**Kick-off: integrated stepper motor with driver**

Our customer is a motion-components brand that sells to builders of labelling, dosing and small handling machines. Those builders now wire a motor to a separate drive in a cabinet. They want one unit that bolts on, takes DC power and a bus cable, and runs. We will make 20,000 a year under the customer's name. It sits in the middle of the market: cost matters, but not at the expense of torque.

**Performance**
- 200 full steps per turn
- 2.3 N m holding
- 1.75 N m up to 600 rpm and 0.75 N m at 1,500 rpm, on 36 V
- Supply of 20 to 50 V DC, and no more than 180 W
- Shaft load of 75 N radially, 10 mm from the mounting face, and 14 N axially either way
- 1.75 N m all day at 40 °C, bolted to an aluminium plate of at least 250 x 250 x 6 mm

Machines find home on a sensor at power-up and are sized with torque in hand. The unit need not report its position.

**Fit**
- NEMA 23 face: 57 mm square, M5 holes on a 47.14 mm square, pilot 38.1 mm
- Shaft 8 mm, reaching 21 mm from the face, with a flat
- At most 110 mm behind the face, and no wider than the flange
- On one side only it may reach 50 mm from the shaft's axis, plugs not counted
- At most 1.6 kg
- Existing cable sets: two-pole 3.81 mm supply plug, 2.0 mm plugs for RS485 in and out, for set-up and for twelve-pin I/O
- Address set by hand, without a computer
- Plugs are pushed in by thumb, with up to 50 N

**Environment:** indoors, IP20.

We wind, press, machine, grind and assemble in house. Regular suppliers cover castings, plastics, rubber, sheet metal, extrusions, sintered parts, springs, magnets, labels, plating, painting and populated circuit boards.

**Design reasoning**

**What the loads ask for**

The bearings stand 63.4 mm apart, and the radial load acts 15.1 mm ahead of the front one. The front bearing carries 75 × 78.5 / 63.4 = 93 N and the rear one 18 N. Holding needs 2.3 N m through an 8 mm shaft. At 1,500 rpm, 0.75 N m × 157 rad/s = 118 W at the shaft, which leaves 62 W of the supply for losses. Heat has one good way out, the flange.

**Where the drive goes, and other main choices**

| Choice | Taken | Rejected | Why |
|---|---|---|---|
| Place of the drive | One board flat over the stator | Square boards behind the motor | Switch and headers fill a 58 mm row, longer than the 57 mm back. The flat board gives about 33 cm²; a 50 mm square gives 25 cm², so the circuit would need two |
| Rotor | Two magnet sets, each with two 11 mm cores | One set with 22 mm cores | One magnet face of 770 mm² would have to feed twice the tooth area |
| Centring the caps | Spigots in the stator bore | Tie screws alone | An M3 screw in a 3.4 mm hole can shift 0.2 mm; the air gap is 0.075 mm |
| Winding | 15 turns a coil | 30 thinner turns | Back-EMF at 1,500 rpm would double from 55 to 110 V, on a 36 V supply |
| Feedback | None | Encoder | Machines home themselves, so it would add cost without meeting a need |

The motor is 10.5 + 53.5 + 11 = 75 mm long. The tray's frame adds 6 mm and the rear housing 15 mm, so the unit ends 96 mm behind the face. The stator stack is its own frame. A separate tube would take its wall from the steel inside the 57 mm square.

**Torque from the teeth and winding**

The rotor has 50 teeth. Two phases give four steps per tooth, hence 200 a turn. Eight poles with six teeth each stand 45° apart. That is 6.25 tooth pitches, so neighbouring poles belong to different phases.

I estimate 0.35 N m/A, to be tested. At 7 A peak, which is 5 A rms, this gives 2.45 N m; 1.75 N m takes at least 5 A peak. Each pole is 6.6 mm wide. Its flux splits in two, so the yoke needs 3.3 mm and has about 3.4, counting the steel on both sides of the screw holes.

Wire of 0.8 mm lies in six layers against the yoke, which get shorter away from the pole. This keeps a 2.1 mm lane open for a 1.4 mm winding needle. The price is 5 A / 0.50 mm² = 10 A/mm², which needs a motor bolted to metal; how hot the winding gets has still to be worked out.

**Keeping a 0.075 mm gap open**

Bore and spigots are 35 H6/h6. Each spigot is turned in one chucking with its bearing pocket, true within 0.025 mm. The rotor's rim is ground on its journals. I estimate 0.067 mm off centre at the worst, magnet pull included. This is the tightest margin in the motor and must be measured on first samples.

**Shaft and bearings**

Two 608 bearings are pressed against shoulders. The weakest section is the 7.6 mm grinding relief at the front bearing. Bending there is 1,080 N mm / 43 mm³ = 25 N/mm² and torsion 2,300 / 86 = 27 N/mm², together about 53 N/mm². Even tripled for the relief's sharp corners, that is 160 N/mm², under the roughly 240 N/mm² that stainless 303 bears in fatigue. This steel also keeps the magnets from being shorted through the shaft.

A wave washer behind the rear bearing preloads both with 32 N, and with at least 22 N over the stack's tolerance. A 14 N push therefore does not move the rotor. A pull goes straight into the front pocket's floor.

**Carrying the board over a warm motor**

An aluminium tray reaches 51 mm forward from the motor's back. The eight MOSFETs of the motor bridges sit under the board and pass heat into the tray through two pads. An insulating film covers the floor beneath the clipped pins.

A ninth MOSFET of the same type lies under the board beside the supply header's pins, in the supply's return line. Without it, swapped supply wires could burn the board or set it on fire, because the fuse clears only on a strong supply. The board's 12 V rail switches it on. With the wires swapped that rail is dead, and the MOSFET blocks up to 50 V, half its rating. It takes some board area and 5² × 0.012 Ω = 0.3 W, which the board's copper can spread without a pad.

A thumb on a plug bends this overhang, so a shim under it lands on the stator after 0.33 mm. At that point the 2.1 mm root sees 3 × 71,000 × 2.1 × 0.33 / (2 × 41.5²) = 43 N/mm², and the stator takes the rest.

A moulded cover makes the many windows cheap. Brass sleeves carry its screws' force to the board, so the plastic does not creep under load.

**Pieces and how they are made**

At 20,000 a year, dies and moulds pay.

| Pieces | Material | Process, and what it asks |
|---|---|---|
| Front and rear cap | Aluminium A380 | Die cast with draft and cored hubs; fits turned |
| Drive tray, rear housing | Aluminium A380 | Die cast with one slide each; holes drilled |
| Stator and rotor sheets | M400-50A, 0.5 mm | Progressive die; half-sheared pegs interlock them |
| Shaft | Stainless 303 | Turned, knurled, milled, ground; reliefs at the journals |
| Rotor spacer | Stainless 304 | Stamped |
| Slot and rear insulators | PA6-GF30 | Moulded |
| Slot liners | PET | Die cut, folded hot |
| Coils | Enamelled copper | Needle-wound in place |
| Coil board, drive board | FR4 | Etched; drive board populated |
| Drive cover | PC-ABS V0 | Moulded, 3° draft inside |
| Lamp windows | PC | Moulded |
| Overlay, insulating sheet, shim | PET | Die cut |
| Thermal pads | Silicone | Die cut |

Zinc castings would add about 0.14 kg in the caps alone and use most of the mass margin.

Bought parts are the bearings, wave washer, NdFeB rings, screws, brass sleeves, headers, plugs, address switch and MOSFETs.

**Wires inside, none outside**

A ring-shaped board on the rear insulator joins the coils into two phases. Its keyed header reaches through slots in the rear cap and tray. Four 0.5 mm² leads, plugged at both ends, rise inside the rear housing to the drive board.

**Assembly and service**

1. Stack, hone and paint the stator; line, insulate and wind it; solder on the coil board.
2. Press the cores on the shaft with the magnets bonded between them, grind the rim, press on the bearings.
3. Set washer, stator and rotor on the rear cap. A pin through the cap guides the unmagnetised rotor down the bore.
4. Fit the front cap and four M3 x 66 tie screws. Magnetise with one axial pulse, possible because both magnet sets point the same way.
5. Build the drive in its upturned cover, set it on the rear cap, and plug in the lead.
6. Slide on the rear housing, fit four screws, stick on the overlay, and test.

To open the drive, the overlay is peeled off and renewed.

**Check against the brief**

| Target | Verdict |
|---|---|
| 200 steps | Met |
| 2.3 N m holding | To be tested; 0.35 × 7 = 2.45 calculated at full current. The drive's program keeps full current at rest unless the user turns it down, because half the current would hold only about half of that. 7 A standing in one phase puts 7² × 0.3 = 15 W into its coils, to be tested on the plate |
| 1.75 N m to 600 rpm | To be tested; no margin |
| 0.75 N m at 1,500 rpm | To be tested; no margin, as 55 V of back-EMF exceeds the supply. If it falls short, the coils need fewer turns and the drive more current |
| 20 to 50 V | To be tested; MOSFETs are rated 100 V |
| 180 W | To be tested; 118 W output and 15 W in the copper at 5 A (2 × 5² × 0.3 Ω), with iron and drive losses on top |
| 75 N radial | To be tested; the shaft is strong enough, but bends about 0.003 mm between the bearings, where the gap may be down to 0.008 mm. The bearings' own give comes out of the 0.005 mm left, and must be worked out before release |
| 14 N axial | Met; the preload is at least 22 N |
| All day at 40 °C | To be tested; the board is estimated 24 K warmer, at 64 °C |
| NEMA 23 face and shaft | Met; 57 mm square, 5.1 mm holes on 47.14 mm, pilot 38.05 to 38.1 mm; shaft 7.99 mm, 21 mm long, with a 15 mm flat |
| 110 mm length | Met, 96 mm |
| 50 mm from the axis | Met, 44.5 mm over the headers |
| No wider than the flange | Met, 57 mm at the motor and 56 mm at the drive |
| 1.6 kg | Met, 1.4 kg |
| Cable sets | Pitches and pole counts met; the fit of each plug is to be tested |
| Address by hand | Met; eight-lever switch |
| 50 N on a plug | To be tested; the shim limits the tray's bending, but the board spans 39 mm between its screws, and the strain at its solder joints is yet to be calculated |
| IP20 | Met; the switch window is 9.8 mm wide, and a 12.5 mm ball must stay out |
| Mid-market cost | Not costed; open until parts and labour are priced at 20,000 a year |

Known weak spots: in free air, full current cannot be kept up. Even at rest, 15 W in the coils and at least 2 W in the drive would warm the board there by about 48 K, as 6 W in all gives 17 K. At 40 °C that makes 88 °C, but the drive turns the current down from 75 °C, and the holding torque falls with it. Lost steps go unseen.

design.py (build123d, millimetres) builds the pieces and their assembly, and ends with product, the parts list, where each made piece names the folder of its shop programs. Its other words: bodies: what moves as one, the first standing still; joins: how the copies of a body hold; joints: a tree, each at 0 in the pose drawn; flexible: thin and springy; cables: drawn only; order: each copy with the way it comes from, and how far; show: about six seconds of the product at work; stands: false if it is held, hung or bolted down; mounted: what a wall, door or bench holds; set: formed after fitting; in_place: wound, tied or threaded where it sits; carries: the load of its use; yearly: how many are made in a year; spec: the ratings, loads, sizes and flows of such a product; drives: what moves each axis; tools: tool points with their payload; tolerances: datums, sizes and fits that matter, by piece. Part 1 of 2:

FILE: design.py
"""Integrated NEMA 23 hybrid stepper motor with an RS485 drive, 2.3 N m.

x runs along the shaft from the mounting face. Round motor pieces are built about their own z;
the pieces of the drive are built where they stand.
"""
from functools import cache
from math import atan2, cos, pi, radians, sin, sqrt, tan

from build123d import *


# NEMA 23 face
FRAME = 57
AXIS_Z = FRAME / 2
FLANGE_T, FLANGE_R, FLANGE_EDGE = 4.7, 2.5, 0.3
MOUNT_PITCH, MOUNT_D, MOUNT_LEAD = 47.14, 5.1, 0.5
PILOT_D, PILOT_H, PILOT_LEAD = 38.08, 1.6, 0.6  # the pilot is 38.1 +0 -0.05
RECESS_R, RECESS_RIB, RECESS_DEPTH, RECESS_BLEND = (7.2, 16.8), 1.9, 0.9, 0.4
SHAFT_HOLE_D = 10

# Motor body, from the front to the rear
STEP, STEP_R, EDGE_R = 18.7, 5, 1.5
FRONT_CAP_L, REAR_CAP_L, TRAY_L = 10.5, 11, 6
SHEET, STATOR_SHEETS = 0.5, 107
STACK_L = STATOR_SHEETS * SHEET
STACK_REAR = -FRONT_CAP_L - STACK_L
STACK_MID = STACK_REAR + STACK_L / 2
MOTOR_REAR = STACK_REAR - REAR_CAP_L
SEAM = MOTOR_REAR - TRAY_L
OVERALL_L = 96  # from the mounting face to the rear housing's brow

# Screws through the body
TIE_OUT, TIE_ALONG = 25.5, 15.8
TIE_SEAT, TIE_NOTCH_R, TIE_HOLE_D = 2.8, 3.9, 3.3
TIE_L, TIE_THREAD_L = 66, 12
REAR_SEAT, REAR_SCREW_L, LOCK_WASHER_T = -89.3, 20, 0.7
REAR_NOTCH_AT, REAR_NOTCH_R, REAR_NOTCH_EDGE = (22.2, 12.5), 3, 1.2  # the inner corner of each notch for a rear screw
BODY_THREAD = 3
CORED_D, DRILLED_D = 3.2, 3.4  # screw holes in the castings are cored and then drilled

# Stator sheet
STACK_INSET = 0.2
INDEX_NOTCH_D = 0.8
POLES, POLE_TEETH, BORE_D, BORE_LEAD = 8, 6, 35, 0.3
POLE_W, SHOE_BACK, SHOE_FLAT, YOKE, YOKE_R = 6.6, 20.3, 5.6, 24.85, 1
SLOT_MOUTH, SLOT_LIP = 1.9, 18.9
GROOVE_W, GROOVE_DEPTH = 1.3, 0.9
PEG_D, PEG_H, STATOR_PEG = 2, 0.25, (15, 24.5)  # half-sheared pegs interlock the sheets

# Winding
WIRE_D, ENAMEL, WIRE_PITCH, WIRE_BEND = 0.8, 0.02, 0.85, 1.1
LAYER_TURNS = (4, 3, 3, 2, 2, 1)  # from the pole outward, each layer against the yoke; this leaves a lane of 2.1 for the needle of 1.4
LINER_T, LINER_R, LINER_LIP, LINER_L = 0.19, 0.2, 7.2, STACK_L - 0.1  # polyester film lines each slot
SLOT_GAP = 0.25  # the insulators reach this far over the slots, to trap the liners and carry the wire
CROWN_T, CROWN_R, KEY_IN, KEY_Y, KEY_L, KEY_PLAY = 0.9, 0.6, 23.6, 8.8, 3, 0.08
GUARD_IN, GUARD_T, GUARD_W, GUARD_H, GUARD_OUT = 18.5, 1.1, 11.2, 6.25, 25.7
BOARD_SEAT = 6.75  # the rear guards hold the coil board 1.6 off the end turns
COIL_BOARD_T, COIL_BOARD_R, COIL_HOLE_D, COIL_MOUTH = 1, 25.3, 1.1, 2.6  # the wire ends are laid into plated notches in its rims
TAB_POLES, TAB_IN, TAB_SIZE, TAB_HEAD, TAB_PLAY = (0, 1, 3, 6), 24.67, (0.96, 3), (1.5, 4.2, 0.82), 0.1  # staked tabs; the board fits one way only
COIL_START, COIL_TAIL = 20.05, BOARD_SEAT + COIL_BOARD_T + 0.2
COIL_HEADER_R, COIL_HEADER_ANGLE, COIL_HEADER_TAIL = 21.8, 180 / POLES - 90, 1.8  # over a slot, where its pins stay 1.1 off the wire
LEAD_D, LEAD_BEND = 1.5, 5

# Rotor
ROTOR_TEETH, AIR_GAP = 50, 0.075
TOOTH_PITCH = 360 / ROTOR_TEETH
ROTOR_D = BORE_D - 2 * AIR_GAP
CORE_SHEETS, CORE_BORE_D, ROTOR_PEG_R, ROTOR_FRONT = 22, 9.97, 11, -12
MAGNET_D, MAGNET_T, SPACER_T, RING_BORE_D = 33, 2, 2, 10.4  # the rings clear the knurl
CORE_L = CORE_SHEETS * SHEET
SET_L = 2 * CORE_L + MAGNET_T

# Shaft and 608 bearings
SHAFT_D, SHAFT_OUT, SHAFT_CHAMFER = 7.99, 21, 0.5
FLAT_L, FLAT_ACROSS, FLAT_RUNOUT = 15, 7.5, 0.5
JOURNAL_D, CORE_SEAT_D, COLLAR_D, CENTRE_D = 8.005, 10, 11.5, 2.5  # the journals are k5
RELIEF_W, RELIEF_ROOT_D = 0.8, 7.6  # grinding reliefs
BEARING_D, BEARING_BORE, BEARING_W = 22, 8, 7
BALLS, BALL_D, BALL_R, LAND_D, SHIELD_T = 7, 4, 7.5, (12.1, 18), 0.3
FRONT_BEARING, REAR_BEARING = -8.6, -72  # rear faces
SHAFT_REAR = REAR_BEARING - 1
# The wave washer takes up 0.35 either way in the stack (22 to 41 N, 940 MPa at most). A push on the shaft closes it
# after 0.6, at 1090 MPa, while the rotor is still 0.4 from the rear cap.
WAVE_GAP, WAVE_FREE, WAVE_T, WAVE_D, WAVE_TURNS, WAVES = 1.5, 2.7, 0.3, (16.6, 21.4), 3, 3
WAVE_DRAWN = WAVE_GAP + 0.2

# Inside of both caps
STOCK = 0.4  # left on the castings for turning
COIL_ROOM, FRONT_WALL, BACK_WALL = 26.3, 3.85, 2
HUB_R, HUB_CORE_R, HUB_CORE_DEPTH, HUB_RIB = 18.25, (13.1, 15.7), 5.5, 2
SPIGOT_D, SPIGOT_H, SPIGOT_L = 34.99, 1, 1.3
FRONT_SPIGOT_LEAD, REAR_SPIGOT_LEAD = 0.1, 0.3  # at the front the stator has the lead-in
POCKET_D, POCKET_LEAD, RING_ROOM_D, RING_ROOM_DEPTH = 22.01, 0.5, 17, 0.6  # the pockets are H6
BACK_PILOT_D, BACK_PILOT_H, BACK_HOLE_D = 26, 1.5, 12
BACK_PEG_D, BACK_PEG = 3, (0, 20)  # clocks the tray on the rear cap's pilot
PLUG_SLOT_R, PLUG_SLOT_W, LATCH_SLOT_W = (18.75, 25, 26.6), 13, 5  # the coil header reaches through the rear cap and the tray
CAP_EDGE, ROOT_R = 0.4, 0.6

# Limits of the seats that centre the rotor in its gap, and of the NEMA 23 pilot
BORE_LIMITS, SPIGOT_LIMITS, ROTOR_LIMITS = (BORE_D, BORE_D + 0.016), (BORE_D - 0.016, BORE_D), (ROTOR_D - 0.016, ROTOR_D)  # H6, h6 and h6
POCKET_LIMITS, SPIGOT_TRUE = (BEARING_D, BEARING_D + 0.013), 0.025  # H6, and the spigot's position to the pocket
PILOT_LIMITS = (38.05, 38.1)

# Drive housing
HALF_W, NOSE_X, NOSE_CUT = 28, -22, (12.6, 7.2)
BOTTOM, WAIST, TOP, BEVEL, UNDERCUT, BLEND = 57.6, 59, 70.8, 1.8, 1, 0.8
WALL, SINK_WALL, REAR_WALL, CEILING, FLOOR = 1.7, 2.8, 1.8, 68.7, 59.5
DECK_UNDER, SHIM_SIZE, SHIM_T = 57.3, (8, 24), 0.75
SEAM_GAP = 0.15
OVERLAY_T, OVERLAY_INSET = 0.5, 6
HOUSING_DRAFT, BACK_APEX, BACK_R, BACK_EDGE = 1.25, -96.3, 230, 0.7
BROW_R, BROW_UNDER = 500, 70  # the top stands out over the back as a small brow, on a flatter arch
CHANNEL_X, CHANNEL_W = -95, 26  # a shallow channel steps the top's rear edge
NECK_IN, BAY_OUT, BAY_HALF, BOSS_IN = 16.8, 26.6, 10.2, 19.8  # room in the rear housing
LIP_T, LIP_H, LIP_PLAY = 1.7, 1.5, 0.2

# Drive board and what holds it
BOARD_TOP, BOARD_T, BOARD_INSET, BOARD_REAR = 63.7, 1.6, 2.7, -92.7
BOARD_Z = BOARD_TOP - BOARD_T
COVER_SCREWS = [(x, side * y) for x, y in ((-72.5, 17.5), (-33.5, 15.5)) for side in (1, -1)]  # under the overlay
COVER_THREAD, COVER_SCREW_L, BOARD_HOLE_D = 2.5, 8, 2.7
SLEEVE_D, SLEEVE_L, COVER_HOLE_D = 4, 3, 3.92  # brass sleeves in the cover carry the screws' force to the board
COVER_SEAT = BOARD_TOP + SLEEVE_L
BOARD_PEGS, BOARD_PEG_D, PEG_HOLE_D = [(-37, side * 22.4) for side in (1, -1)], 2.3, 2.2  # tapered pegs place the board
COVER_BOSS_D, COVER_WELL_D, TRAY_BOSS_D = 8.2, 5.6, 6.4
FET_SIZE, FET_H, BRIDGE_X, BRIDGE_Y, FET_HIGH, FET_LOW = 3.3, 1, -57, 19.6, 7.6, 3.3  # a shunt lies between the low sides
SUPPLY_FET = (-43, 0)  # in the supply's return line, where it blocks a reversed supply
FETS = [(BRIDGE_X + x, side * BRIDGE_Y) for side in (1, -1) for x in (-FET_HIGH, -FET_LOW, FET_LOW, FET_HIGH)] + [SUPPLY_FET]
PAD_SIZE, PAD_T, PAD_SQUEEZE, FILM_T = (19, 4.5), 1.5, 0.4, 0.125
PAD_SEAT = BOARD_Z - FET_H - PAD_T + PAD_SQUEEZE

# Panel: places and windows (along x, along y)
DIP_X, DIP_SIZE, DIP_PITCH, DIP_WINDOW_X, DIP_WINDOW = -87.2, (6.7, 21.9, 2.7), 2.54, -86.8, (9.8, 23.8)
LEVER_W, LEVER_H, LEVER_TAPER, LEVER_THROW, LEVER_SINK = 1.3, 3, 1.5, 3, 0.6
PORT_X, PORT_PITCH, PORT_WINDOW = -62.6, 13.4, (11.2, 6.8)
BUS_SIZE, TUNING_SIZE = (9.2, 5.9, 8.6), (9.9, 4.5, 6)
POWER_X, POWER_SIZE, POWER_NOSE, POWER_NUT_Y = -49.6, (5.6, 18, 9.2), (1.6, 8.6), 6.4
IO_X, IO_SIZE = -36.4, (8.4, 13.8, 9.3)
WINDOW_PLAY = 0.5
LAMP_X, LAMP_Y, LENS, LENS_TOP = (-49.8, -41.5), -15.6, (4.8, 2.7), 71.4
LAMP_FLANGE, LAMP_LEG, LAMP_PLAY = (6.6, 4.4, 1.2), 1.2, 0.15
LAMP_LEG_H = CEILING - BOARD_TOP - LAMP_FLANGE[2] - LAMP_PLAY
PHASE_X, PHASE_SIZE, PHASE_PLUG_H = -80.3, (4.3, 11, 8.4), 6
SIGNAL_PITCH, POWER_PITCH, PHASE_PITCH, PIN_TAIL = 2, 3.81, 2.5, 2.8  # the tails are clipped
SIGNAL_HOLE_D, POWER_HOLE_D = 0.8, 1.2


def turned(point, degrees):
    """A point (x, y, ...) turned about the origin."""
    x, y, *rest = point
    a = radians(degrees)
    return (x * cos(a) - y * sin(a), x * sin(a) + y * cos(a), *rest)


def quarters(*points):
    return [turned(p, 90 * k) for k in range(4) for p in points]


def both_sides(half):
    """An outline that is symmetric about its second axis, from its right half going up."""
    return half + [(-x, *rest) for x, *rest in reversed(half)]


def row(count, pitch):
    return [(k - (count - 1) / 2) * pitch for k in range(count)]


def axial(x, turn=0):
    """The place on the motor's axis at x."""
    return Location(Plane((x, 0, AXIS_Z), x_dir=(0, 1, 0), z_dir=(1, 0, 0))) * Rot(0, 0, turn)


TIE_HOLES = quarters((TIE_OUT, TIE_ALONG))
REAR_HOLES = [(a * TIE_OUT, b * TIE_ALONG) for a in (1, -1) for b in (1, -1)]
TAPPED_HOLES = REAR_HOLES + TIE_HOLES[1::2]
PORT_PINS = [(x, 0) for x in row(4, SIGNAL_PITCH)]
TUNING_PINS = [(x, -0.55) for x, _ in PORT_PINS]
POWER_PINS = [(0, y) for y in row(2, POWER_PITCH)]
IO_PINS = [(x, -y) for y in row(6, SIGNAL_PITCH) for x in row(2, -SIGNAL_PITCH)]
PHASE_PINS = [(0, y) for y in row(4, PHASE_PITCH)]
COIL_HEADER_PINS = [turned((COIL_HEADER_R, y), COIL_HEADER_ANGLE) for _, y in PHASE_PINS]
HEADERS = {  # place, pins, hole
    "power": ((POWER_X, 0), POWER_PINS, POWER_HOLE_D),
    "phase": ((PHASE_X, 0), PHASE_PINS, POWER_HOLE_D),
    "bus in": ((PORT_X, -PORT_PITCH), PORT_PINS, SIGNAL_HOLE_D),
    "bus out": ((PORT_X, 0), PORT_PINS, SIGNAL_HOLE_D),
    "tuning": ((PORT_X, PORT_PITCH), TUNING_PINS, SIGNAL_HOLE_D),
    "io": ((IO_X, 0), IO_PINS, SIGNAL_HOLE_D),
}


# ---------------------------------------------------------------- outlines


def outline(corners):
    """A face through corners (x, y), or (x, y, radius) where they are rounded."""
    with BuildSketch() as sketch:
        Polygon(*[c[:2] for c in corners], align=None)
        for radius in sorted({c[2] for c in corners if len(c) > 2}):
            spots = [Vector(c[:2]) for c in corners if c[2:] == (radius,)]
            fillet([v for v in sketch.vertices() if any((Vector(v) - s).length < 1e-4 for s in spots)], radius)
    face = sketch.face()
    return face if face.normal_at().Z > 0 else -face


def disc(d, at=(0, 0)):
    return Face(Wire.make_circle(d / 2, Plane((*at, 0))))


def drafted(face, start, end, draft):
    """A prism from the height start to end that narrows by the draft angle."""
    prism = Solid.extrude(Pos(0, 0, start) * face, (0, 0, end - start))
    walls = [f for f in prism.faces() if abs(f.normal_at().Z) < 0.5]
    return prism.draft(walls, Plane((0, 0, start), z_dir=(0, 0, end - start)), draft)


def cored(face, start, end, draft):
    """A cored room with a rounded floor."""
    room = drafted(face, start, end, draft)
    return room.fillet(ROOT_R, room.faces().filter_by(Plane.XY).sort_by(Axis.Z)[-1 if end > start else 0].edges())


def roots(part, at):
    """The edges round all that stands on the face at that point."""
    return [edge for wire in part.faces().sort_by_distance(at)[0].inner_wires() for edge in wire.edges()]


def lathed(profile):
    """The solid that the corners (radius, z) sweep about z."""
    return Solid.revolve(Plane.XZ * outline(profile), 360, Axis.Z)


def box_corners(size, at=(0, 0), radius=None):
    rounding = (radius,) if radius else ()
    return [(at[0] + a * size[0] / 2, at[1] + b * size[1] / 2, *rounding) for a, b in ((1, -1), (1, 1), (-1, 1), (-1, -1))]


def frame_corners(inset=0):
    """The body's section: a square whose corners step in behind the mounting holes."""
    side, step = FRAME / 2 - inset, STEP - inset
    return quarters((side, step, EDGE_R), (step, step, STEP_R), (step, side, EDGE_R))


def octagon(apothem, radius):
    return [turned((apothem, apothem * tan(pi / POLES), radius), k * 360 / POLES) for k in range(POLES)]


def sectors(radii, rib, corner):
    """Four ring sectors between ribs that lie on the diagonals."""
    with BuildSketch() as sketch:
        Circle(radii[1])
        Circle(radii[0], mode=Mode.SUBTRACT)
        for angle in (45, -45):
            Rectangle(FRAME, rib, rotation=angle, mode=Mode.SUBTRACT)
        fillet(sketch.vertices(), corner)
    return sketch.faces()


def screw_notch(at, radius):
    """A round-bottomed notch for a screw head, open to the nearest side."""
    way = 90 * round(atan2(at[1], at[0]) / (pi / 2))
    mouth = FRAME / 2 - TIE_OUT - 0.7
    half = [(radius, -radius, radius - 0.1), (radius, mouth, 1), (radius + 2, mouth + 2)]
    return Pos(*at) * outline([turned(c, way - 90) for c in both_sides(half)])


def nose_corners(inset, rear, radius=None):
    """The drive's plan, with its cut front corners."""
    slant = atan2(NOSE_CUT[1], NOSE_CUT[0])
    rounding = (radius,) if radius else ()
    half = [(NOSE_X - inset, HALF_W - NOSE_CUT[1] - inset * tan(pi / 4 - slant / 2), *rounding),
            (NOSE_X - NOSE_CUT[0] - inset * tan(slant / 2), HALF_W - inset, *rounding), (rear, HALF_W - inset, *rounding)]
    return half + [(x, -y, *rest) for x, y, *rest in reversed(half)]


# ---------------------------------------------------------------- stator


def across_slot(half):
    """An outline in the slot beside pole 0, from the half that lies next to that pole."""
    return half + [turned((x, -y, *rest), 360 / POLES) for x, y, *rest in reversed(half) if abs(y - x * tan(pi / POLES)) > 1e-6]


def slot_corners():
    mouth = [turned((r, -SLOT_MOUTH / 2), 180 / POLES) for r in (BORE_D / 2 - 1, SLOT_LIP)]
    return across_slot([*mouth, (SHOE_BACK, SHOE_FLAT), (SHOE_BACK, POLE_W / 2, 0.3), (YOKE, POLE_W / 2, 0.3), (YOKE, YOKE * tan(pi / POLES), YOKE_R)])


GROOVE_ANGLES = [k * 360 / POLES + a for k in range(POLES) for a in row(POLE_TEETH - 1, TOOTH_PITCH)]
STATOR_GROOVE = (BORE_D / 2 - 0.5, BORE_D / 2 + GROOVE_DEPTH - GROOVE_W / 2)  # radii of the groove's two centres
ROTOR_GROOVE = (ROTOR_D / 2 - GROOVE_DEPTH + GROOVE_W / 2, ROTOR_D / 2 + 0.5)
STATOR_PEGS = quarters(STATOR_PEG)
ROTOR_PEGS = quarters((ROTOR_PEG_R, 0))
INDEX_NOTCH = (-FRAME / 2 + STACK_INSET, 0)


def groove_places(radii, angles):
    return [Rot(0, 0, a) * Pos(sum(radii) / 2, 0) for a in angles]


@cache
def stator_section():
    slot = outline(slot_corners())
    with BuildSketch() as sketch:
        add(outline(frame_corners(STACK_INSET)))
        Circle(BORE_D / 2, mode=Mode.SUBTRACT)
        with PolarLocations(0, POLES):
            add(slot, mode=Mode.SUBTRACT)
        with Locations(*groove_places(STATOR_GROOVE, GROOVE_ANGLES)):
            SlotCenterToCenter(STATOR_GROOVE[1] - STATOR_GROOVE[0], GROOVE_W, mode=Mode.SUBTRACT)
        with Locations(*TIE_HOLES):
            Circle(TIE_HOLE_D / 2, mode=Mode.SUBTRACT)
        with Locations(INDEX_NOTCH):  # every sheet is turned a quarter, so the notches make a dotted line
            Circle(INDEX_NOTCH_D / 2, mode=Mode.SUBTRACT)
    return sketch.sketch


@cache
def rotor_section():
    with BuildSketch() as sketch:
        Circle(ROTOR_D / 2)
        Circle(CORE_BORE_D / 2, mode=Mode.SUBTRACT)
        with Locations(*groove_places(ROTOR_GROOVE, [k * TOOTH_PITCH for k in range(ROTOR_TEETH)])):
            SlotCenterToCenter(ROTOR_GROOVE[1] - ROTOR_GROOVE[0], GROOVE_W, mode=Mode.SUBTRACT)
    return sketch.sketch


def lamination(section, pegs, end):
    """One sheet: a peg above and a pit below at each place, or plain holes in the sheet that ends a stack."""
    with BuildPart() as part:
        extrude(section, SHEET)
        with Locations(*pegs):
            Cylinder(PEG_D / 2, SHEET if end else PEG_H, align=(Align.CENTER, Align.CENTER, Align.MIN), mode=Mode.SUBTRACT)
        if not end:
            with Locations(*[(*p, SHEET) for p in pegs]):
                Cylinder(PEG_D / 2, PEG_H, align=(Align.CENTER, Align.CENTER, Align.MIN))
    return part.part


def make_stator_lamination():
    return lamination(stator_section(), STATOR_PEGS, end=False)


def make_stator_end_lamination():
    """The front sheet, with a lead-in for the rotor and the cap."""
    with BuildPart() as part:
        add(lamination(stator_section(), STATOR_PEGS, end=True))
        add(lathed([(0, SHEET - 2 * BORE_LEAD), (BORE_D / 2 - BORE_LEAD, SHEET - 2 * BORE_LEAD), (BORE_D / 2 + BORE_LEAD, SHEET), (0, SHEET)]), mode=Mode.SUBTRACT)
    return part.part


def liner_side(inset):
    """One face of the liner, that far from the steel: from one pole's shoe round the back of the slot to the next."""
    shoe, pole, yoke, bend = SHOE_BACK + inset, POLE_W / 2 + inset, YOKE - inset, LINER_R + LINER_T - inset
    return across_slot([(shoe, LINER_LIP), (shoe, pole, bend), (yoke, pole, bend), (yoke, yoke * tan(pi / POLES), YOKE_R - inset)])


def liner_section():
    return outline(liner_side(0) + liner_side(LINER_T)[::-1])


def make_slot_liner():
    with BuildPart() as part:
        extrude(liner_section(), LINER_L)
    return part.part


def insulator(height):
    """A ring with a crown over each pole, guards for the end turns, and keys that enter the liners between the coils."""
    side, yoke = POLE_W / 2 + SLOT_GAP, YOKE - SLOT_GAP
    key, lug = (outline(across_slot([(KEY_IN, KEY_Y), (x, KEY_Y), (x, x * tan(pi / POLES), 1.1)])) for x in (YOKE - LINER_T - KEY_PLAY, GUARD_OUT - 0.5))
    guard = drafted(outline(box_corners((GUARD_T, GUARD_W), (GUARD_IN + GUARD_T / 2, 0))), 0, height, 0.5)
    section = Plane.YZ.offset(GUARD_IN + GUARD_T / 2) * outline(both_sides([(side, 0), (side, CROWN_T, CROWN_R)]))
    crown = Solid.extrude(section, (YOKE - GUARD_IN - GUARD_T / 2, 0, 0))
    with BuildPart() as part:
        add(drafted(outline(octagon(GUARD_OUT, 1.5)), 0, height, 0.5))
        add(drafted(outline([c[:2] for c in octagon(yoke + height * tan(radians(0.5)), 0)]), height, 0, 0.5), mode=Mode.SUBTRACT)
        with PolarLocations(0, POLES):
            add([crown, guard, drafted(lug, 0, KEY_L / 2, 1), drafted(key, 0, -KEY_L, 1)])
    return part.part


def make_slot_insulator():
    return insulator(GUARD_H)


TAB_ANGLES = [k * 360 / POLES - 90 for k in TAB_POLES]


def rear_insulator(staked):
    """With four tabs that place the coil board and are staked over it; as moulded they stand straight."""
    top, out = BOARD_SEAT + COIL_BOARD_T, TAB_IN + TAB_SIZE[0]
    upset = TAB_HEAD[0] * TAB_HEAD[1] * TAB_HEAD[2] / (TAB_SIZE[0] * TAB_SIZE[1])
    tab = [block(TAB_SIZE, BOARD_SEAT, top if staked else top + upset, (out - TAB_SIZE[0] / 2, 0))]
    head = [block(TAB_HEAD, top, top + TAB_HEAD[2], (out - TAB_HEAD[0] / 2, 0))] if staked else []
    with BuildPart() as part:
        add(insulator(BOARD_SEAT))
        with Locations(*[Rot(0, 0, 180 - angle) for angle in TAB_ANGLES]):  # it lies turned over on the stack
            add(tab + head)
    return part.part


def make_rear_insulator():
    return rear_insulator(staked=True)


def coil_runs():
    """The wire's straight runs round pole 0 as (from, to). It steps along the pole in the bends, and both its ends point to the rear."""
    first = SHOE_BACK + SLOT_GAP + WIRE_PITCH / 2
    side, end, tail = POLE_W / 2 + SLOT_GAP + WIRE_PITCH / 2, STACK_L / 2 + CROWN_T + WIRE_PITCH / 2, -STACK_L / 2 - COIL_TAIL
    corners = [(Vector(0, 0, tail), 0, COIL_START), (Vector(0, 0, -end), WIRE_BEND, (COIL_START + first) / 2)]  # place, bend radius, x of the next run
    by_yoke = 4 * LAYER_TURNS[0] - 1  # in quarter turns from the shoe; the layers run to the yoke and back in turn
    quarter_turns = [(layer, by_yoke - back) for layer, turns in enumerate(LAYER_TURNS) for back in range(4 * turns)[::1 if layer % 2 else -1]]
    for k, (after, out) in enumerate(quarter_turns[:-1]):
        before = quarter_turns[max(k - 1, 0)][0]
        side_layer, end_layer = (before, after) if k % 2 else (after, before)
        y, z = ((1, -1), (1, 1), (-1, 1), (-1, -1))[k % 4]
        place = Vector(0, y * (side + side_layer * WIRE_PITCH), z * (end + end_layer * WIRE_PITCH))
        corners.append((place, WIRE_BEND + before * WIRE_PITCH, first + out * WIRE_PITCH / 4))
    corners.append((Vector(0, place.Y, tail), 0, 0))
    return [(a + (b - a).normalized() * leaving + (x, 0, 0), b + (a - b).normalized() * coming + (x, 0, 0))
            for (a, leaving, x), (b, coming, _) in zip(corners, corners[1:])]


def make_coil():
    runs = coil_runs()
    with BuildPart() as part:
        with BuildLine() as path:
            Line(*runs[0])
            for (a, b), (c, e) in zip(runs, runs[1:]):
                into, out = (b - a).normalized(), (e - c).normalized()
                radius = (c - b).dot(into)
                leg = sqrt(radius**2 + (c - b).length ** 2 / 2) - radius
                middle = (b + c + (into - out) * leg) / 2  # two tangent arcs make each bend
                TangentArc(b, middle, tangent=into)
                TangentArc(c, middle, tangent=-out)
                Line(c, e)
        with BuildSketch(Plane(runs[0][0])):
            Circle(WIRE_D / 2 + ENAMEL)
        sweep(path=path.wire())
    return part.part


COIL_ENDS = [[turned((p.X, p.Y), k * 360 / POLES - 90) for p in (coil_runs()[0][0], coil_runs()[-1][1])] for k in range(POLES)]


def coil_board_plan():
    """A ring with a funnel to each coil's start in its inner rim, and a notch for each tab in its outer rim."""
    funnel = outline([(GUARD_IN - 0.5, -COIL_MOUTH / 2), (COIL_START, -COIL_HOLE_D / 2, 0.5), (COIL_START, COIL_HOLE_D / 2, 0.5), (GUARD_IN - 0.5, COIL_MOUTH / 2)])
    notch = outline(box_corners((4, TAB_SIZE[1] + 0.6), (TAB_IN - TAB_PLAY + 2, 0), 0.5))
    with BuildSketch() as sketch:
        Circle(COIL_BOARD_R)
        Circle(GUARD_IN, mode=Mode.SUBTRACT)
        with PolarLocations(0, POLES):
            add(funnel, mode=Mode.SUBTRACT)
        with Locations(*[Rot(0, 0, angle) for angle in TAB_ANGLES]):
            add(notch, mode=Mode.SUBTRACT)
    return sketch.sketch


def make_coil_board():
    with BuildPart() as part:
        extrude(coil_board_plan(), COIL_BOARD_T)
        with Locations(*[end for ends in COIL_ENDS for end in ends]):
            Hole(COIL_HOLE_D / 2)
        with Locations(*COIL_HEADER_PINS):
            Hole(POWER_HOLE_D / 2)
    return part.part


# ---------------------------------------------------------------- rotor


def make_rotor_lamination():
    return lamination(rotor_section(), ROTOR_PEGS, end=False)


def make_rotor_end_lamination():
    return lamination(rotor_section(), ROTOR_PEGS, end=True)


def ring(outside, bore, height):
    with BuildPart() as part:
        with BuildSketch():
            Circle(outside / 2)
            Circle(bore / 2, mode=Mode.SUBTRACT)
        extrude(amount=height)
    return part.part


def make_magnet():
    return ring(MAGNET_D, RING_BORE_D, MAGNET_T)


def make_rotor_spacer():
    return ring(MAGNET_D, RING_BORE_D, SPACER_T)


JOURNAL_END, SHOULDER_LEAD = FRONT_BEARING + BEARING_W + 1, 0.3
REAR_SHOULDER = REAR_BEARING + BEARING_W


def make_shaft():
    """The cores are pressed over the knurled seat against the collar; a bearing sits against each shoulder."""
    tip, journal, seat, collar = SHAFT_D / 2, JOURNAL_D / 2, CORE_SEAT_D / 2, COLLAR_D / 2
    flat, root = FLAT_ACROSS - tip, RELIEF_ROOT_D / 2
    with BuildPart() as part:
        with BuildSketch(Plane.XZ):
            Polygon((0, SHAFT_REAR + CENTRE_D / 2 / tan(radians(30))), (CENTRE_D / 2, SHAFT_REAR),
                    (journal - SHAFT_CHAMFER, SHAFT_REAR), (journal, SHAFT_REAR + SHAFT_CHAMFER),
                    (journal, REAR_SHOULDER - RELIEF_W), (root, REAR_SHOULDER - RELIEF_W), (root, REAR_SHOULDER),
                    (seat - SHOULDER_LEAD, REAR_SHOULDER), (seat, REAR_SHOULDER + SHOULDER_LEAD), (seat, ROTOR_FRONT),
                    (collar, ROTOR_FRONT), (collar, FRONT_BEARING), (root, FRONT_BEARING), (root, FRONT_BEARING + RELIEF_W),
                    (journal, FRONT_BEARING + RELIEF_W), (journal, JOURNAL_END), (tip, JOURNAL_END),
                    (tip, SHAFT_OUT - SHAFT_CHAMFER), (tip - SHAFT_CHAMFER, SHAFT_OUT), (0, SHAFT_OUT), align=None)
        revolve(axis=Axis.Z)
        cutter = outline([(flat, SHAFT_OUT - FLAT_L, FLAT_RUNOUT), (SHAFT_D, SHAFT_OUT - FLAT_L), (SHAFT_D, SHAFT_OUT + 1), (flat, SHAFT_OUT + 1)])
        extrude(Plane.YZ * cutter, SHAFT_D, both=True, mode=Mode.SUBTRACT)
    return part.part


def make_bearing_inner_ring():
    """With its balls and their cage."""
    with BuildPart() as part:
        add(ring(LAND_D[0], BEARING_BORE, BEARING_W))
        with Locations((0, 0, BEARING_W / 2)):
            Torus(BALL_R, BALL_D / 2 - 0.1, mode=Mode.SUBTRACT)
            Torus(BALL_R, 0.7)
            with PolarLocations(BALL_R, BALLS):
                Sphere(BALL_D / 2)
    return part.part


def make_bearing_outer_ring():
    """With its two shields."""
    with BuildPart() as part:
        add(ring(BEARING_D, LAND_D[1], BEARING_W))
        chamfer(part.edges().filter_by(GeomType.CIRCLE).group_by(SortBy.RADIUS)[-1], SHIELD_T)
        with Locations((0, 0, BEARING_W / 2)):
            Torus(BALL_R, BALL_D / 2 + 0.03, mode=Mode.SUBTRACT)
        with Locations((0, 0, SHIELD_T), (0, 0, BEARING_W - 2 * SHIELD_T)):
            add(ring(LAND_D[1], LAND_D[0] + 0.4, SHIELD_T))
    return part.part


def make_wave_washer():
    """Three waved turns, crest to crest, that press the rear bearing forward."""
    lap = 0.03
    pitch = (WAVE_DRAWN - lap) / WAVE_TURNS
    rise = (pitch + lap - WAVE_T) / 2
    rims = [Edge.make_spline([Vector(*turned((d / 2, 0), a + 30), rise * (1 + sin(radians(WAVES * a)))) for a in range(0, 360, 15)], periodic=True) for d in WAVE_D]
    with BuildPart() as part:
        with Locations(*[Pos(0, 0, k * pitch) * Rot(0, 0, k * 180 / WAVES) for k in range(WAVE_TURNS)]):
            add(Solid.extrude(Face.make_surface_from_curves(*rims), (0, 0, WAVE_T)))
    return part.part


# ---------------------------------------------------------------- end caps


def cap_inside(face, way, floor, pocket):
    """The room for the end turns round a cored bearing hub, as cast. way: 1 or -1, from the floor toward the stator."""
    end = face + way * SPIGOT_H
    with BuildPart() as room:
        add(drafted(outline(octagon(COIL_ROOM, 2)), face + way * STOCK, floor, 3.5))
        add(drafted(disc(2 * HUB_R), floor, end, 3), mode=Mode.SUBTRACT)
        fillet(room.faces().filter_by(Plane.XY).sort_by(Axis.Z)[0 if way > 0 else -1].edges(), 0.5)
    cores = [cored(sector, end, end - way * HUB_CORE_DEPTH, 4.1) for sector in sectors(HUB_CORE_R, HUB_RIB, 0.9)]
    return room.part, [*cores, cored(disc(POCKET_D - STOCK), end, pocket + way * STOCK, 2.5)]


def cap_turning(face, way, pocket, lead):
    """What one chucking takes off: the stator face, the spigot and the bearing pocket."""
    end, spigot, bore = face + way * SPIGOT_H, SPIGOT_D / 2, POCKET_D / 2
    return [lathed([(HUB_R + 2, face), (FRAME, face), (FRAME, end), (HUB_R + 2, end)]),
            lathed([(spigot, end - way * SPIGOT_L), (HUB_R + 1, end - way * SPIGOT_L), (HUB_R + 1, end), (spigot - lead, end), (spigot, end - way * lead)]),
            lathed([(0, pocket), (bore, pocket), (bore, end - way * POCKET_LEAD), (bore + POCKET_LEAD, end), (0, end)])]


FRONT_POCKET = FRONT_BEARING + BEARING_W
REAR_POCKET = REAR_BEARING - WAVE_GAP - MOTOR_REAR


def front_cap_casting():
    face = -FRONT_CAP_L
    room, cores = cap_inside(face, -1, -FRONT_WALL, FRONT_POCKET)
    recesses = [drafted(sector, PILOT_H, PILOT_H - RECESS_DEPTH, 20) for sector in sectors(RECESS_R, RECESS_RIB, 0.8)]
    mount = lathed([(0, -FLANGE_T), (MOUNT_D / 2, -FLANGE_T), (MOUNT_D / 2 + 0.15, -MOUNT_LEAD), (MOUNT_D / 2 + 0.15 + MOUNT_LEAD + STOCK, STOCK), (0, STOCK)])
    tie = lathed([(0, face - STOCK), (CORED_D / 2, face - STOCK), (CORED_D / 2 - 0.33, -FLANGE_T), (CORED_D / 2 - 0.2, -TIE_SEAT), (0, -TIE_SEAT)])
    with BuildPart() as part:
        add(drafted(outline(box_corners((FRAME, FRAME), radius=FLANGE_R)), -FLANGE_T, STOCK, 2))
        chamfer(part.faces().sort_by(Axis.Z)[-1].edges(), FLANGE_EDGE + STOCK)
        add(drafted(outline(frame_corners()), -FLANGE_T, face - STOCK, 2))
        add(drafted(disc(PILOT_D + 2 * STOCK), STOCK, PILOT_H, 5))
        add(drafted(disc(2 * HUB_R), -FRONT_WALL, face - SPIGOT_H, 3))
        add([room, *cores, *recesses], mode=Mode.SUBTRACT)
        add(drafted(disc(RING_ROOM_D + 0.2), FRONT_POCKET - STOCK, FRONT_POCKET + RING_ROOM_DEPTH, 8), mode=Mode.SUBTRACT)  # clears the inner ring
        add(drafted(disc(SHAFT_HOLE_D + 0.2), PILOT_H, FRONT_POCKET + RING_ROOM_DEPTH, 5), mode=Mode.SUBTRACT)
        fillet(roots(part, (RECESS_R[1] + 1, 0, PILOT_H)), RECESS_BLEND)
        add([drafted(screw_notch(at, TIE_NOTCH_R), STOCK, -TIE_SEAT, 5) for at in TIE_HOLES], mode=Mode.SUBTRACT)
        with GridLocations(MOUNT_PITCH, MOUNT_PITCH, 2, 2):
            add(mount, mode=Mode.SUBTRACT)
        with Locations(*TIE_HOLES):
            add(tie, mode=Mode.SUBTRACT)
    return part.part


def make_front_cap():
    pilot = PILOT_D / 2
    with BuildPart() as part:
        add(front_cap_casting())
        add(cap_turning(-FRONT_CAP_L, -1, FRONT_POCKET, FRONT_SPIGOT_LEAD), mode=Mode.SUBTRACT)
        add(lathed([(pilot, 0), (FRAME, 0), (FRAME, PILOT_H), (pilot - PILOT_LEAD, PILOT_H), (pilot, PILOT_H - PILOT_LEAD)]), mode=Mode.SUBTRACT)  # NEMA 23 face and pilot
        with Locations(*TIE_HOLES):
            Hole(DRILLED_D / 2)
    return part.part


def plug_slot():
    """The way for the coil header, with room for its plug's latch."""
    inner, outer, latch = PLUG_SLOT_R
    half = [(PLUG_SLOT_W / 2, inner, 1.2), (PLUG_SLOT_W / 2, outer, 1.2), (LATCH_SLOT_W / 2, outer, 0.5), (LATCH_SLOT_W / 2, latch, 0.8)]
    return outline([turned(c, COIL_HEADER_ANGLE - 90) for c in both_sides(half)])


def rear_cap_openings():
    return [drafted(disc(BACK_HOLE_D), -BACK_PILOT_H, REAR_POCKET + STOCK, 5), drafted(plug_slot(), 0, BACK_WALL, 6)]


def rear_cap_casting():
    room, cores = cap_inside(REAR_CAP_L, 1, BACK_WALL, REAR_POCKET)
    with BuildPart() as part:
        add(drafted(outline(frame_corners()), CAP_EDGE, REAR_CAP_L + STOCK, 1.3))
        add(drafted(outline(frame_corners()), CAP_EDGE, 0, 45))
        add([drafted(spot, 0, -BACK_PILOT_H, 5) for spot in (disc(BACK_PILOT_D), disc(BACK_PEG_D, BACK_PEG))])
        add(drafted(disc(2 * HUB_R), BACK_WALL, REAR_CAP_L + SPIGOT_H, 3))
        add([room, *cores, *rear_cap_openings()], mode=Mode.SUBTRACT)
    return part.part


def make_rear_cap():
    with BuildPart() as part:
        add(rear_cap_casting())
        add(cap_turning(REAR_CAP_L, 1, REAR_POCKET, REAR_SPIGOT_LEAD), mode=Mode.SUBTRACT)
        with Locations(*TAPPED_HOLES):
            Hole(BODY_THREAD / 2)
    return part.part


# ---------------------------------------------------------------- drive housing


def neck_half():
    """The right half of the body's section, up to where the neck leaves it."""
    side = FRAME / 2
    return [(STEP, -side, EDGE_R), (STEP, -STEP, STEP_R), (side, -STEP, EDGE_R), (side, STEP, EDGE_R), (STEP, STEP, STEP_R)]


def room_half(bay):
    """The right half of the room behind the motor, which steps in round the screws."""
    return [(NECK_IN, -BAY_OUT, 1.5), (NECK_IN, -BOSS_IN, 2), (BOSS_IN, -NECK_IN, 2), (BOSS_IN, -BAY_HALF, 1.5), (bay, -BAY_HALF, 1.5),
            (bay, BAY_HALF, 1.5), (BOSS_IN, BAY_HALF, 1.5), (BOSS_IN, NECK_IN, 2), (NECK_IN, BOSS_IN, 2)]


TRAY_PLATE = TRAY_L - SINK_WALL
TRAY_PLAY, TRAY_DRAFT, SEAT_SIZE = 0.2, 0.7, (PAD_SIZE[0] + 1, PAD_SIZE[1] + 1)
SEATS = [(BRIDGE_X, side * BRIDGE_Y) for side in (1, -1)]


def tray_hollows():
    """The room in the frame, which is open at the top, and the four screw holes."""
    room = outline(both_sides(room_half(BAY_OUT - LIP_PLAY - LIP_T) + [(NECK_IN, FLOOR - AXIS_Z + 2)]))
    return [axial(SEAM) * hollow for hollow in (cored(room, 0, TRAY_PLATE, 4), *[drafted(disc(CORED_D, at), 0, TRAY_L, 3) for at in REAR_HOLES])]


def tray_casting():
    """A frame on the motor's back that carries a floor out over the stator."""
    floor, tip, under = FLOOR - AXIS_Z, NOSE_X - WALL - TRAY_PLAY, DECK_UNDER - AXIS_Z
    lip_out = BAY_OUT - LIP_PLAY
    lip = outline([(lip_out - LIP_T, -BAY_HALF + LIP_PLAY), (lip_out, -BAY_HALF + LIP_PLAY, 1.4), (lip_out, BAY_HALF - LIP_PLAY, 1.4), (lip_out - LIP_T, BAY_HALF - LIP_PLAY)])
    slab = outline(both_sides([(HALF_W - WALL - TRAY_PLAY, under), (HALF_W - WALL - TRAY_PLAY, floor + 3)]))
    with BuildPart() as deck:
        add(axial(SEAM) * drafted(slab, 0, tip - SEAM, TRAY_DRAFT))
        extrude(outline(nose_corners(WALL + TRAY_PLAY, SEAM)), TOP, mode=Mode.INTERSECT)
    with BuildPart() as part:
        add(axial(SEAM) * drafted(outline(both_sides(neck_half() + [(STEP, floor + 2)])), 0, TRAY_L, 2))
        add(deck.part)
        under_deck = part.edges().filter_by_position(Axis.Z, DECK_UNDER - 0.2, DECK_UNDER + 0.2).filter_by_position(Axis.X, SEAM + 1, MOTOR_REAR + 1)
        fillet(under_deck.filter_by_position(Axis.Y, -1, 1), ROOT_R)
        split(bisect_by=Plane.XY.offset(FLOOR), keep=Keep.BOTTOM)
        add(tray_hollows(), mode=Mode.SUBTRACT)
        add([axial(SEAM, turn) * drafted(lip, 0, -LIP_H, 6) for turn in (0, 180)])
        add([axial(SEAM) * drafted(hole, TRAY_L, TRAY_PLATE, 5) for hole in (disc(BACK_PILOT_D + 2 * TRAY_PLAY), disc(BACK_PEG_D + 2 * TRAY_PLAY, BACK_PEG))], mode=Mode.SUBTRACT)
        add(axial(SEAM) * drafted(plug_slot(), TRAY_L, TRAY_PLATE, 6), mode=Mode.SUBTRACT)
        add([drafted(disc(TRAY_BOSS_D, at), FLOOR, BOARD_Z, 4) for at in COVER_SCREWS])
        add([drafted(outline(box_corners(SEAT_SIZE, at, 1)), FLOOR, PAD_SEAT + STOCK, 8) for at in SEATS])
        add([drafted(disc(BOARD_PEG_D, at), FLOOR, BOARD_TOP, 3) for at in BOARD_PEGS])
        fillet(roots(part, (BRIDGE_X, 0, FLOOR)), ROOT_R)
    return part.part


def make_drive_tray():
    with BuildPart() as part:
        add(tray_casting())
        with BuildSketch(Plane.XY.offset(PAD_SEAT)):  # milled seats for the thermal pads
            with Locations(*SEATS):
                Rectangle(*[size + 2 * ROOT_R for size in SEAT_SIZE])
        extrude(amount=STOCK, mode=Mode.SUBTRACT)
        with Locations(*[(*at, BOARD_Z) for at in COVER_SCREWS]):
            Hole(COVER_THREAD / 2, BOARD_Z - DECK_UNDER)
        with Locations(*[axial(SEAM) * Pos(*at) for at in REAR_HOLES]):
            Hole(DRILLED_D / 2)
    return part.part


SHIM_CORNERS = box_corners(SHIM_SIZE, radius=1)
SHIM_PLACE = Pos(SEAM, 0, DECK_UNDER) * Rot(0, -TRAY_DRAFT, 0) * Pos(COVER_SCREWS[-1][0] - SEAM, 0, -SHIM_T)


def make_nose_shim():
    """Under the front screws: when a plug is pushed in, the overhang lands on the stator after 0.3."""
    return flat_piece(SHIM_CORNERS, SHIM_T)


PANEL_Z = TOP - OVERLAY_T
OVERLAY_REAR = CHANNEL_X + 0.2


def overlay_recess(top=TOP + 1):
    return drafted(outline(nose_corners(OVERLAY_INSET - 0.2, -OVERALL_L - 2, 0.8)), PANEL_Z, top, -5)


def dip_window():
    """Open toward the seam, so that the housing slides on past the levers."""
    return drafted(outline(box_corners((DIP_WINDOW[0] + 4, DIP_WINDOW[1]), (DIP_WINDOW_X + 2, 0), 0.8)), PANEL_Z, CEILING - 1, 4)


def housing_room():
    floor, ceiling, inside = FLOOR - AXIS_Z, CEILING - AXIS_Z, HALF_W - WALL
    half = room_half(BAY_OUT) + [(NECK_IN, floor, 1), (inside, floor, 1.4), (inside, ceiling, 1.5)]
    return axial(SEAM) * cored(outline(both_sides(half)), 0, CHANNEL_X + REAR_WALL - SEAM, 2.3)


def housing_holes():
    return [axial(0) * drafted(disc(CORED_D, at), SEAM, REAR_SEAT, 2.7) for at in REAR_HOLES]


def rear_notches():
    """Each takes a corner off the body behind its screw's seat, and is open to the side and to the step."""
    (across, high), far = REAR_NOTCH_AT, STEP + STEP_R
    corners = [(across, high, REAR_NOTCH_R), (FRAME, high), (FRAME, far), (across, far)]
    return [axial(0) * drafted(outline([(a * x, b * y, *r) for x, y, *r in corners]), REAR_SEAT, BACK_APEX - 2, -3) for a in (1, -1) for b in (1, -1)]


def behind_arch(radius):
    """What lies behind the back, which is arched in plan."""
    return block((10, 2 * FRAME), -1, TOP + 1, (BACK_APEX, 0)) - Solid.make_cylinder(radius, TOP + 4, Plane((BACK_APEX + radius, 0, -2)))


def rear_housing_casting():
    under, waist, top = BOTTOM - AXIS_Z, WAIST - AXIS_Z, TOP - AXIS_Z
    half = neck_half() + [(STEP, under, 0.8), (HALF_W - UNDERCUT, under, EDGE_R), (HALF_W, waist, EDGE_R), (HALF_W, top - BEVEL, BLEND), (HALF_W - BEVEL, top, BLEND)]
    under_brow = behind_arch(BACK_R).split(Plane((BACK_APEX, 0, BROW_UNDER), z_dir=(1, 0, 1)), Keep.BOTTOM)
    channel = outline([(CHANNEL_X - depth, side * (CHANNEL_W / 2 + depth)) for side, depth in ((1, 0), (1, 3), (-1, 3), (-1, 0))])
    with BuildPart() as part:
        add(axial(SEAM) * drafted(outline(both_sides(half)), 0, BACK_APEX - SEAM - 1, HOUSING_DRAFT))
        add(rear_notches(), mode=Mode.SUBTRACT)
        along_notches = part.edges().filter_by_position(Axis.X, BACK_APEX, REAR_SEAT - 1)
        fillet([e for e in along_notches if abs(e.center().Y) > HALF_W or e.geom_type != GeomType.LINE], REAR_NOTCH_EDGE)
        add([behind_arch(BROW_R), under_brow], mode=Mode.SUBTRACT)
        back = part.faces().sort_by_distance((BACK_APEX, 0, AXIS_Z))[0]
        fillet(back.edges().filter_by_position(Axis.Z, 0, TOP - 2 * BEVEL), BACK_EDGE)
        extrude(channel, TOP, mode=Mode.SUBTRACT)
        add([housing_room(), *housing_holes(), overlay_recess(), dip_window()], mode=Mode.SUBTRACT)
    return part.part


def make_rear_housing():
    with BuildPart() as part:
        add(rear_housing_casting())
        with Locations(*[axial(SEAM) * Pos(*at) for at in REAR_HOLES]):
            Hole(DRILLED_D / 2)
    return part.part

def header_windows():
    """Openings for the five headers, in the cover and in the overlay."""
    back, flange, nose = (POWER_X + x for x in (-POWER_SIZE[0] / 2 - WINDOW_PLAY, POWER_SIZE[0] / 2 + WINDOW_PLAY, POWER_SIZE[0] / 2 + POWER_NOSE[0] + WINDOW_PLAY))
    long, short = POWER_SIZE[1] / 2 + WINDOW_PLAY, POWER_NOSE[1] / 2 + WINDOW_PLAY
    power = [(back, -long), (flange, -long), (flange, -short), (nose, -short), (nose, short), (flange, short), (flange, long), (back, long)]
    return [*[box_corners(PORT_WINDOW, (PORT_X, y), 0.5) for y in row(3, PORT_PITCH)], [(*c, 0.5) for c in power],
            box_corners((IO_SIZE[0] + 2 * WINDOW_PLAY, IO_SIZE[1] + 2 * WINDOW_PLAY), (IO_X, 0), 0.5)]


def cover_openings():
    """All that is formed from above: the overlay's recess, windows and screw wells."""
    lamps = [box_corners((LENS[0] + 0.5, LENS[1] + 0.5), (x, LAMP_Y), 0.5) for x in LAMP_X]
    return [overlay_recess(), *[drafted(outline(c), PANEL_Z, CEILING, 2) for c in header_windows() + lamps],
            *[drafted(disc(COVER_WELL_D, at), PANEL_Z, COVER_SEAT, 1.5) for at in COVER_SCREWS],
            *[Solid.make_cylinder(COVER_HOLE_D / 2, SLEEVE_L, Plane((*at, BOARD_TOP))) for at in COVER_SCREWS]]


def cover_skin():
    plan, lean = outline(nose_corners(0, SEAM - 10)), (TOP - BEVEL - WAIST) * tan(radians(1))
    with BuildPart() as part:
        add(drafted(plan, WAIST, TOP - BEVEL, 1))
        add(drafted(outline(nose_corners(lean, SEAM - 10 + lean)), TOP - BEVEL, TOP, 45))
        add(drafted(plan, WAIST, BOTTOM, 35))
        fillet([e for e in part.edges() if e.center().X > SEAM and min(abs(e.center().Z - z) for z in (BOTTOM, WAIST)) > 0.1], BLEND)
        split(bisect_by=Plane((SEAM + SEAM_GAP, 0, BOTTOM), z_dir=(cos(radians(0.6)), 0, -sin(radians(0.6)))))
    return part.part


def cover_room():
    """Its sides lean 3 degrees, because the core shuts on the cavity along them at the open rear end."""
    return cored(outline(nose_corners(WALL - 0.1, SEAM - 10, 1)), BOTTOM, CEILING, 3)


def make_drive_cover():
    with BuildPart() as part:
        add(cover_skin())
        add(cover_room(), mode=Mode.SUBTRACT)
        add([drafted(disc(COVER_BOSS_D, at), CEILING, BOARD_TOP, 1.5) for at in COVER_SCREWS])
        add(cover_openings(), mode=Mode.SUBTRACT)
    return part.part


def overlay_windows():
    lamps = box_corners((LAMP_X[1] - LAMP_X[0] + LENS[0] + 1.4, LENS[1] + 1.4), (sum(LAMP_X) / 2, LAMP_Y), 0.8)
    return [*header_windows(), box_corners(DIP_WINDOW, (DIP_WINDOW_X, 0), 0.8), lamps]


OVERLAY_CORNERS = nose_corners(OVERLAY_INSET, OVERLAY_REAR, 0.6)


def flat_piece(corners, thickness, windows=()):
    with BuildPart() as part:
        with BuildSketch():
            add(outline(corners))
            for window in windows:
                add(outline(window), mode=Mode.SUBTRACT)
        extrude(amount=thickness)
    return part.part


def make_overlay():
    return flat_piece(OVERLAY_CORNERS, OVERLAY_T, overlay_windows())


def make_lamp_window():
    """A lens on a flange that the cover traps; two legs stand beside the lamp."""
    with BuildPart() as part:
        add(drafted(outline(box_corners(LAMP_FLANGE, radius=0.5)), LAMP_LEG_H, LAMP_LEG_H + LAMP_FLANGE[2], 1))
        add(drafted(outline(box_corners(LENS, radius=0.5)), LAMP_LEG_H + LAMP_FLANGE[2], LENS_TOP - BOARD_TOP, 1.5))
        chamfer(part.faces().sort_by(Axis.Z)[-1].edges(), 0.2)
        add([drafted(outline(box_corners((LAMP_LEG, LENS[1]), (x, 0))), LAMP_LEG_H, 0, 1) for x in row(2, LAMP_FLANGE[0] - LAMP_LEG - 0.4)])
    return part.part


# ---------------------------------------------------------------- drive board

BOARD_CORNERS = nose_corners(BOARD_INSET, BOARD_REAR, 1)
PAD_CORNERS = box_corners(PAD_SIZE, radius=0.5)
FILM_X, FILM_CLEAR = (-76, -27), 1  # the film lies clear of bosses and seats
FILM_Y = (COVER_SCREWS[2][1] - TRAY_BOSS_D / 2 - FILM_CLEAR, BRIDGE_Y - SEAT_SIZE[1] / 2 - FILM_CLEAR, COVER_SCREWS[0][1] - TRAY_BOSS_D / 2 - FILM_CLEAR)
FILM_STEPS = (FILM_X[1], BRIDGE_X + SEAT_SIZE[0] / 2, BRIDGE_X - SEAT_SIZE[0] / 2, FILM_X[0])
FILM_HALF = [(x, y, 1) for k, y in enumerate(FILM_Y) for x in FILM_STEPS[k:k + 2]]
FILM_CORNERS = FILM_HALF + [(x, -y, r) for x, y, r in reversed(FILM_HALF)]


def make_drive_board():
    with BuildPart() as part:
        with BuildSketch():
            add(outline(BOARD_CORNERS))
            with Locations(*COVER_SCREWS):
                Circle(BOARD_HOLE_D / 2, mode=Mode.SUBTRACT)
            with Locations(*BOARD_PEGS):
                Circle(PEG_HOLE_D / 2, mode=Mode.SUBTRACT)
            for (x, y), pins, hole in HEADERS.values():
                with Locations(*[(x + a, y + b) for a, b in pins]):
                    Circle(hole / 2, mode=Mode.SUBTRACT)
        extrude(amount=BOARD_T)
    return part.part


def make_thermal_pad():
    return flat_piece(PAD_CORNERS, PAD_T)


def make_insulating_sheet():
    return flat_piece(FILM_CORNERS, FILM_T)


# ---------------------------------------------------------------- bought parts


def block(size, z0, z1, at=(0, 0), radius=None):
    return Solid.extrude(Pos(0, 0, z0) * outline(box_corners(size, at, radius)), (0, 0, z1 - z0))


def make_mosfet():
    return flat_piece(box_corners((FET_SIZE, FET_SIZE)), FET_H)


def make_bus_header():
    """Four pins at 2.0 pitch; the near wall is lower and carries the catch."""
    long, wide, high = BUS_SIZE
    low = high - 0.9
    slope = outline([(-wide, low), (0.4, low), (1.6, high), (1.6, high + 1), (-wide, high + 1)])
    with BuildPart() as part:
        add(block(BUS_SIZE, 0, high, radius=0.3))
        extrude(Plane.YZ * slope, long, both=True, mode=Mode.SUBTRACT)
        add(block((long - 1.6, wide - 1.7), 2, high, (0, 0.15)), mode=Mode.SUBTRACT)
        add(block((4.6, 2), low - 0.5, high, (0, -wide / 2)), mode=Mode.SUBTRACT)
        add(block((1.6, 0.85), low - 0.6, low + 0.1, (0, -wide / 2 + 0.5), 0.2))
        add([block((0.9, 1.1), 2, low, (x, -wide / 2 + 1.5)) for x in row(2, long - 2.5)])
        add([block((0.5, 0.5), -PIN_TAIL, 6, at) for at in PORT_PINS])
    return part.part


def make_tuning_header():
    """JST PH, four pins at 2.0 pitch."""
    long, wide, high = TUNING_SIZE
    with BuildPart() as part:
        add(block(TUNING_SIZE, 0, high))
        add(block((long - 1, wide - 1), 1.7, high), mode=Mode.SUBTRACT)
        add(block((5, 2), 1.7, high, (0, -wide / 2)), mode=Mode.SUBTRACT)
        add([block((0.5, 0.5), -PIN_TAIL, 5, at) for at in TUNING_PINS])
    return part.part


NUT_D, NUT_H, NUT_X = 3.7, 3, 0.3


def make_power_header():
    """Two poles at 3.81 pitch between two flanges."""
    wide, _, high = POWER_SIZE
    with BuildPart() as part:
        add(block(POWER_SIZE, 0, high, radius=0.2))
        add(block((wide + POWER_NOSE[0], POWER_NOSE[1]), 0, high, (POWER_NOSE[0] / 2, 0), 0.2))
        add([block((4.7, 3.2), 2.2, high, (0.15, y)) for _, y in POWER_PINS], mode=Mode.SUBTRACT)
        add([block((2.6, 2.2), 2.2, high, (2.5, y), 0.6) for _, y in POWER_PINS], mode=Mode.SUBTRACT)
        with Locations(*[(NUT_X, y, high) for y in row(2, 2 * POWER_NUT_Y)]):
            CounterBoreHole(1.1, NUT_D / 2, NUT_H, 6)
        add([block((0.8, 0.8), -PIN_TAIL, 7.5, at) for at in POWER_PINS])
    return part.part


def make_power_header_nut():
    with BuildPart() as part:
        Cylinder(NUT_D / 2, NUT_H, align=(Align.CENTER, Align.CENTER, Align.MAX))
        CounterSinkHole(1, 1.4, NUT_H, 90)
    return part.part


def make_io_header():
    """Two rows of six pins at 2.0 pitch, with a latch window in the front wall."""
    wide, long, high = IO_SIZE
    with BuildPart() as part:
        add(block(IO_SIZE, 0, high, radius=0.3))
        add(block((wide - 1.3, long - 1.3), 2.2, high), mode=Mode.SUBTRACT)
        add([block((1.8, 0.7), 2.2, high, (wide / 2 - 1, y)) for y in row(2, 7.6)])
        add(block((2, 6.9), high - 2.4, high, (wide / 2, 0)), mode=Mode.SUBTRACT)
        add(block((2, long - 4), high - 1.1, high, (-wide / 2, 0)), mode=Mode.SUBTRACT)
        add([block((2.6, 0.3), 0, high, (-0.6, y)) for y in row(2, long)], mode=Mode.SUBTRACT)
        add([block((0.5, 0.5), -PIN_TAIL, 6.2, at) for at in IO_PINS])
    return part.part


def make_dip_switch():
    with BuildPart() as part:
        add(block(DIP_SIZE, 0, DIP_SIZE[2]))
        add([block((LEVER_W + LEVER_THROW, LEVER_W + 0.1), DIP_SIZE[2] - LEVER_SINK, DIP_SIZE[2], (0, y)) for y in row(8, DIP_PITCH)], mode=Mode.SUBTRACT)
    return part.part


def make_dip_lever():
    with BuildPart() as part:
        with BuildSketch():
            Rectangle(LEVER_W, LEVER_W)
        extrude(amount=LEVER_SINK + LEVER_H, taper=LEVER_TAPER)
    return part.part


PHASE_SOCKET = (PHASE_SIZE[0] - 1.2, PHASE_SIZE[1] - 1.2)


def phase_header(tail):
    """Four poles at 2.5 pitch, with a key in one corner and a ramp for the plug's latch."""
    wide, long, high = PHASE_SIZE
    with BuildPart() as part:
        add(block(PHASE_SIZE, 0, high))
        add(block(PHASE_SOCKET, 2, high), mode=Mode.SUBTRACT)
        add(block((0.8, 0.8), 2, high, (wide / 2 - 0.9, long / 2 - 0.9)))
        extrude(Plane.XZ * outline([(wide / 2, high - 2.5), (wide / 2 + 0.6, high - 2.5), (wide / 2, high - 0.8)]), 1.2, both=True)
        add([block((0.7, 0.7), -tail, 2, at) for at in PHASE_PINS])
    return part.part


def make_phase_header():
    return phase_header(PIN_TAIL)


def make_coil_header():
    return phase_header(COIL_HEADER_TAIL)
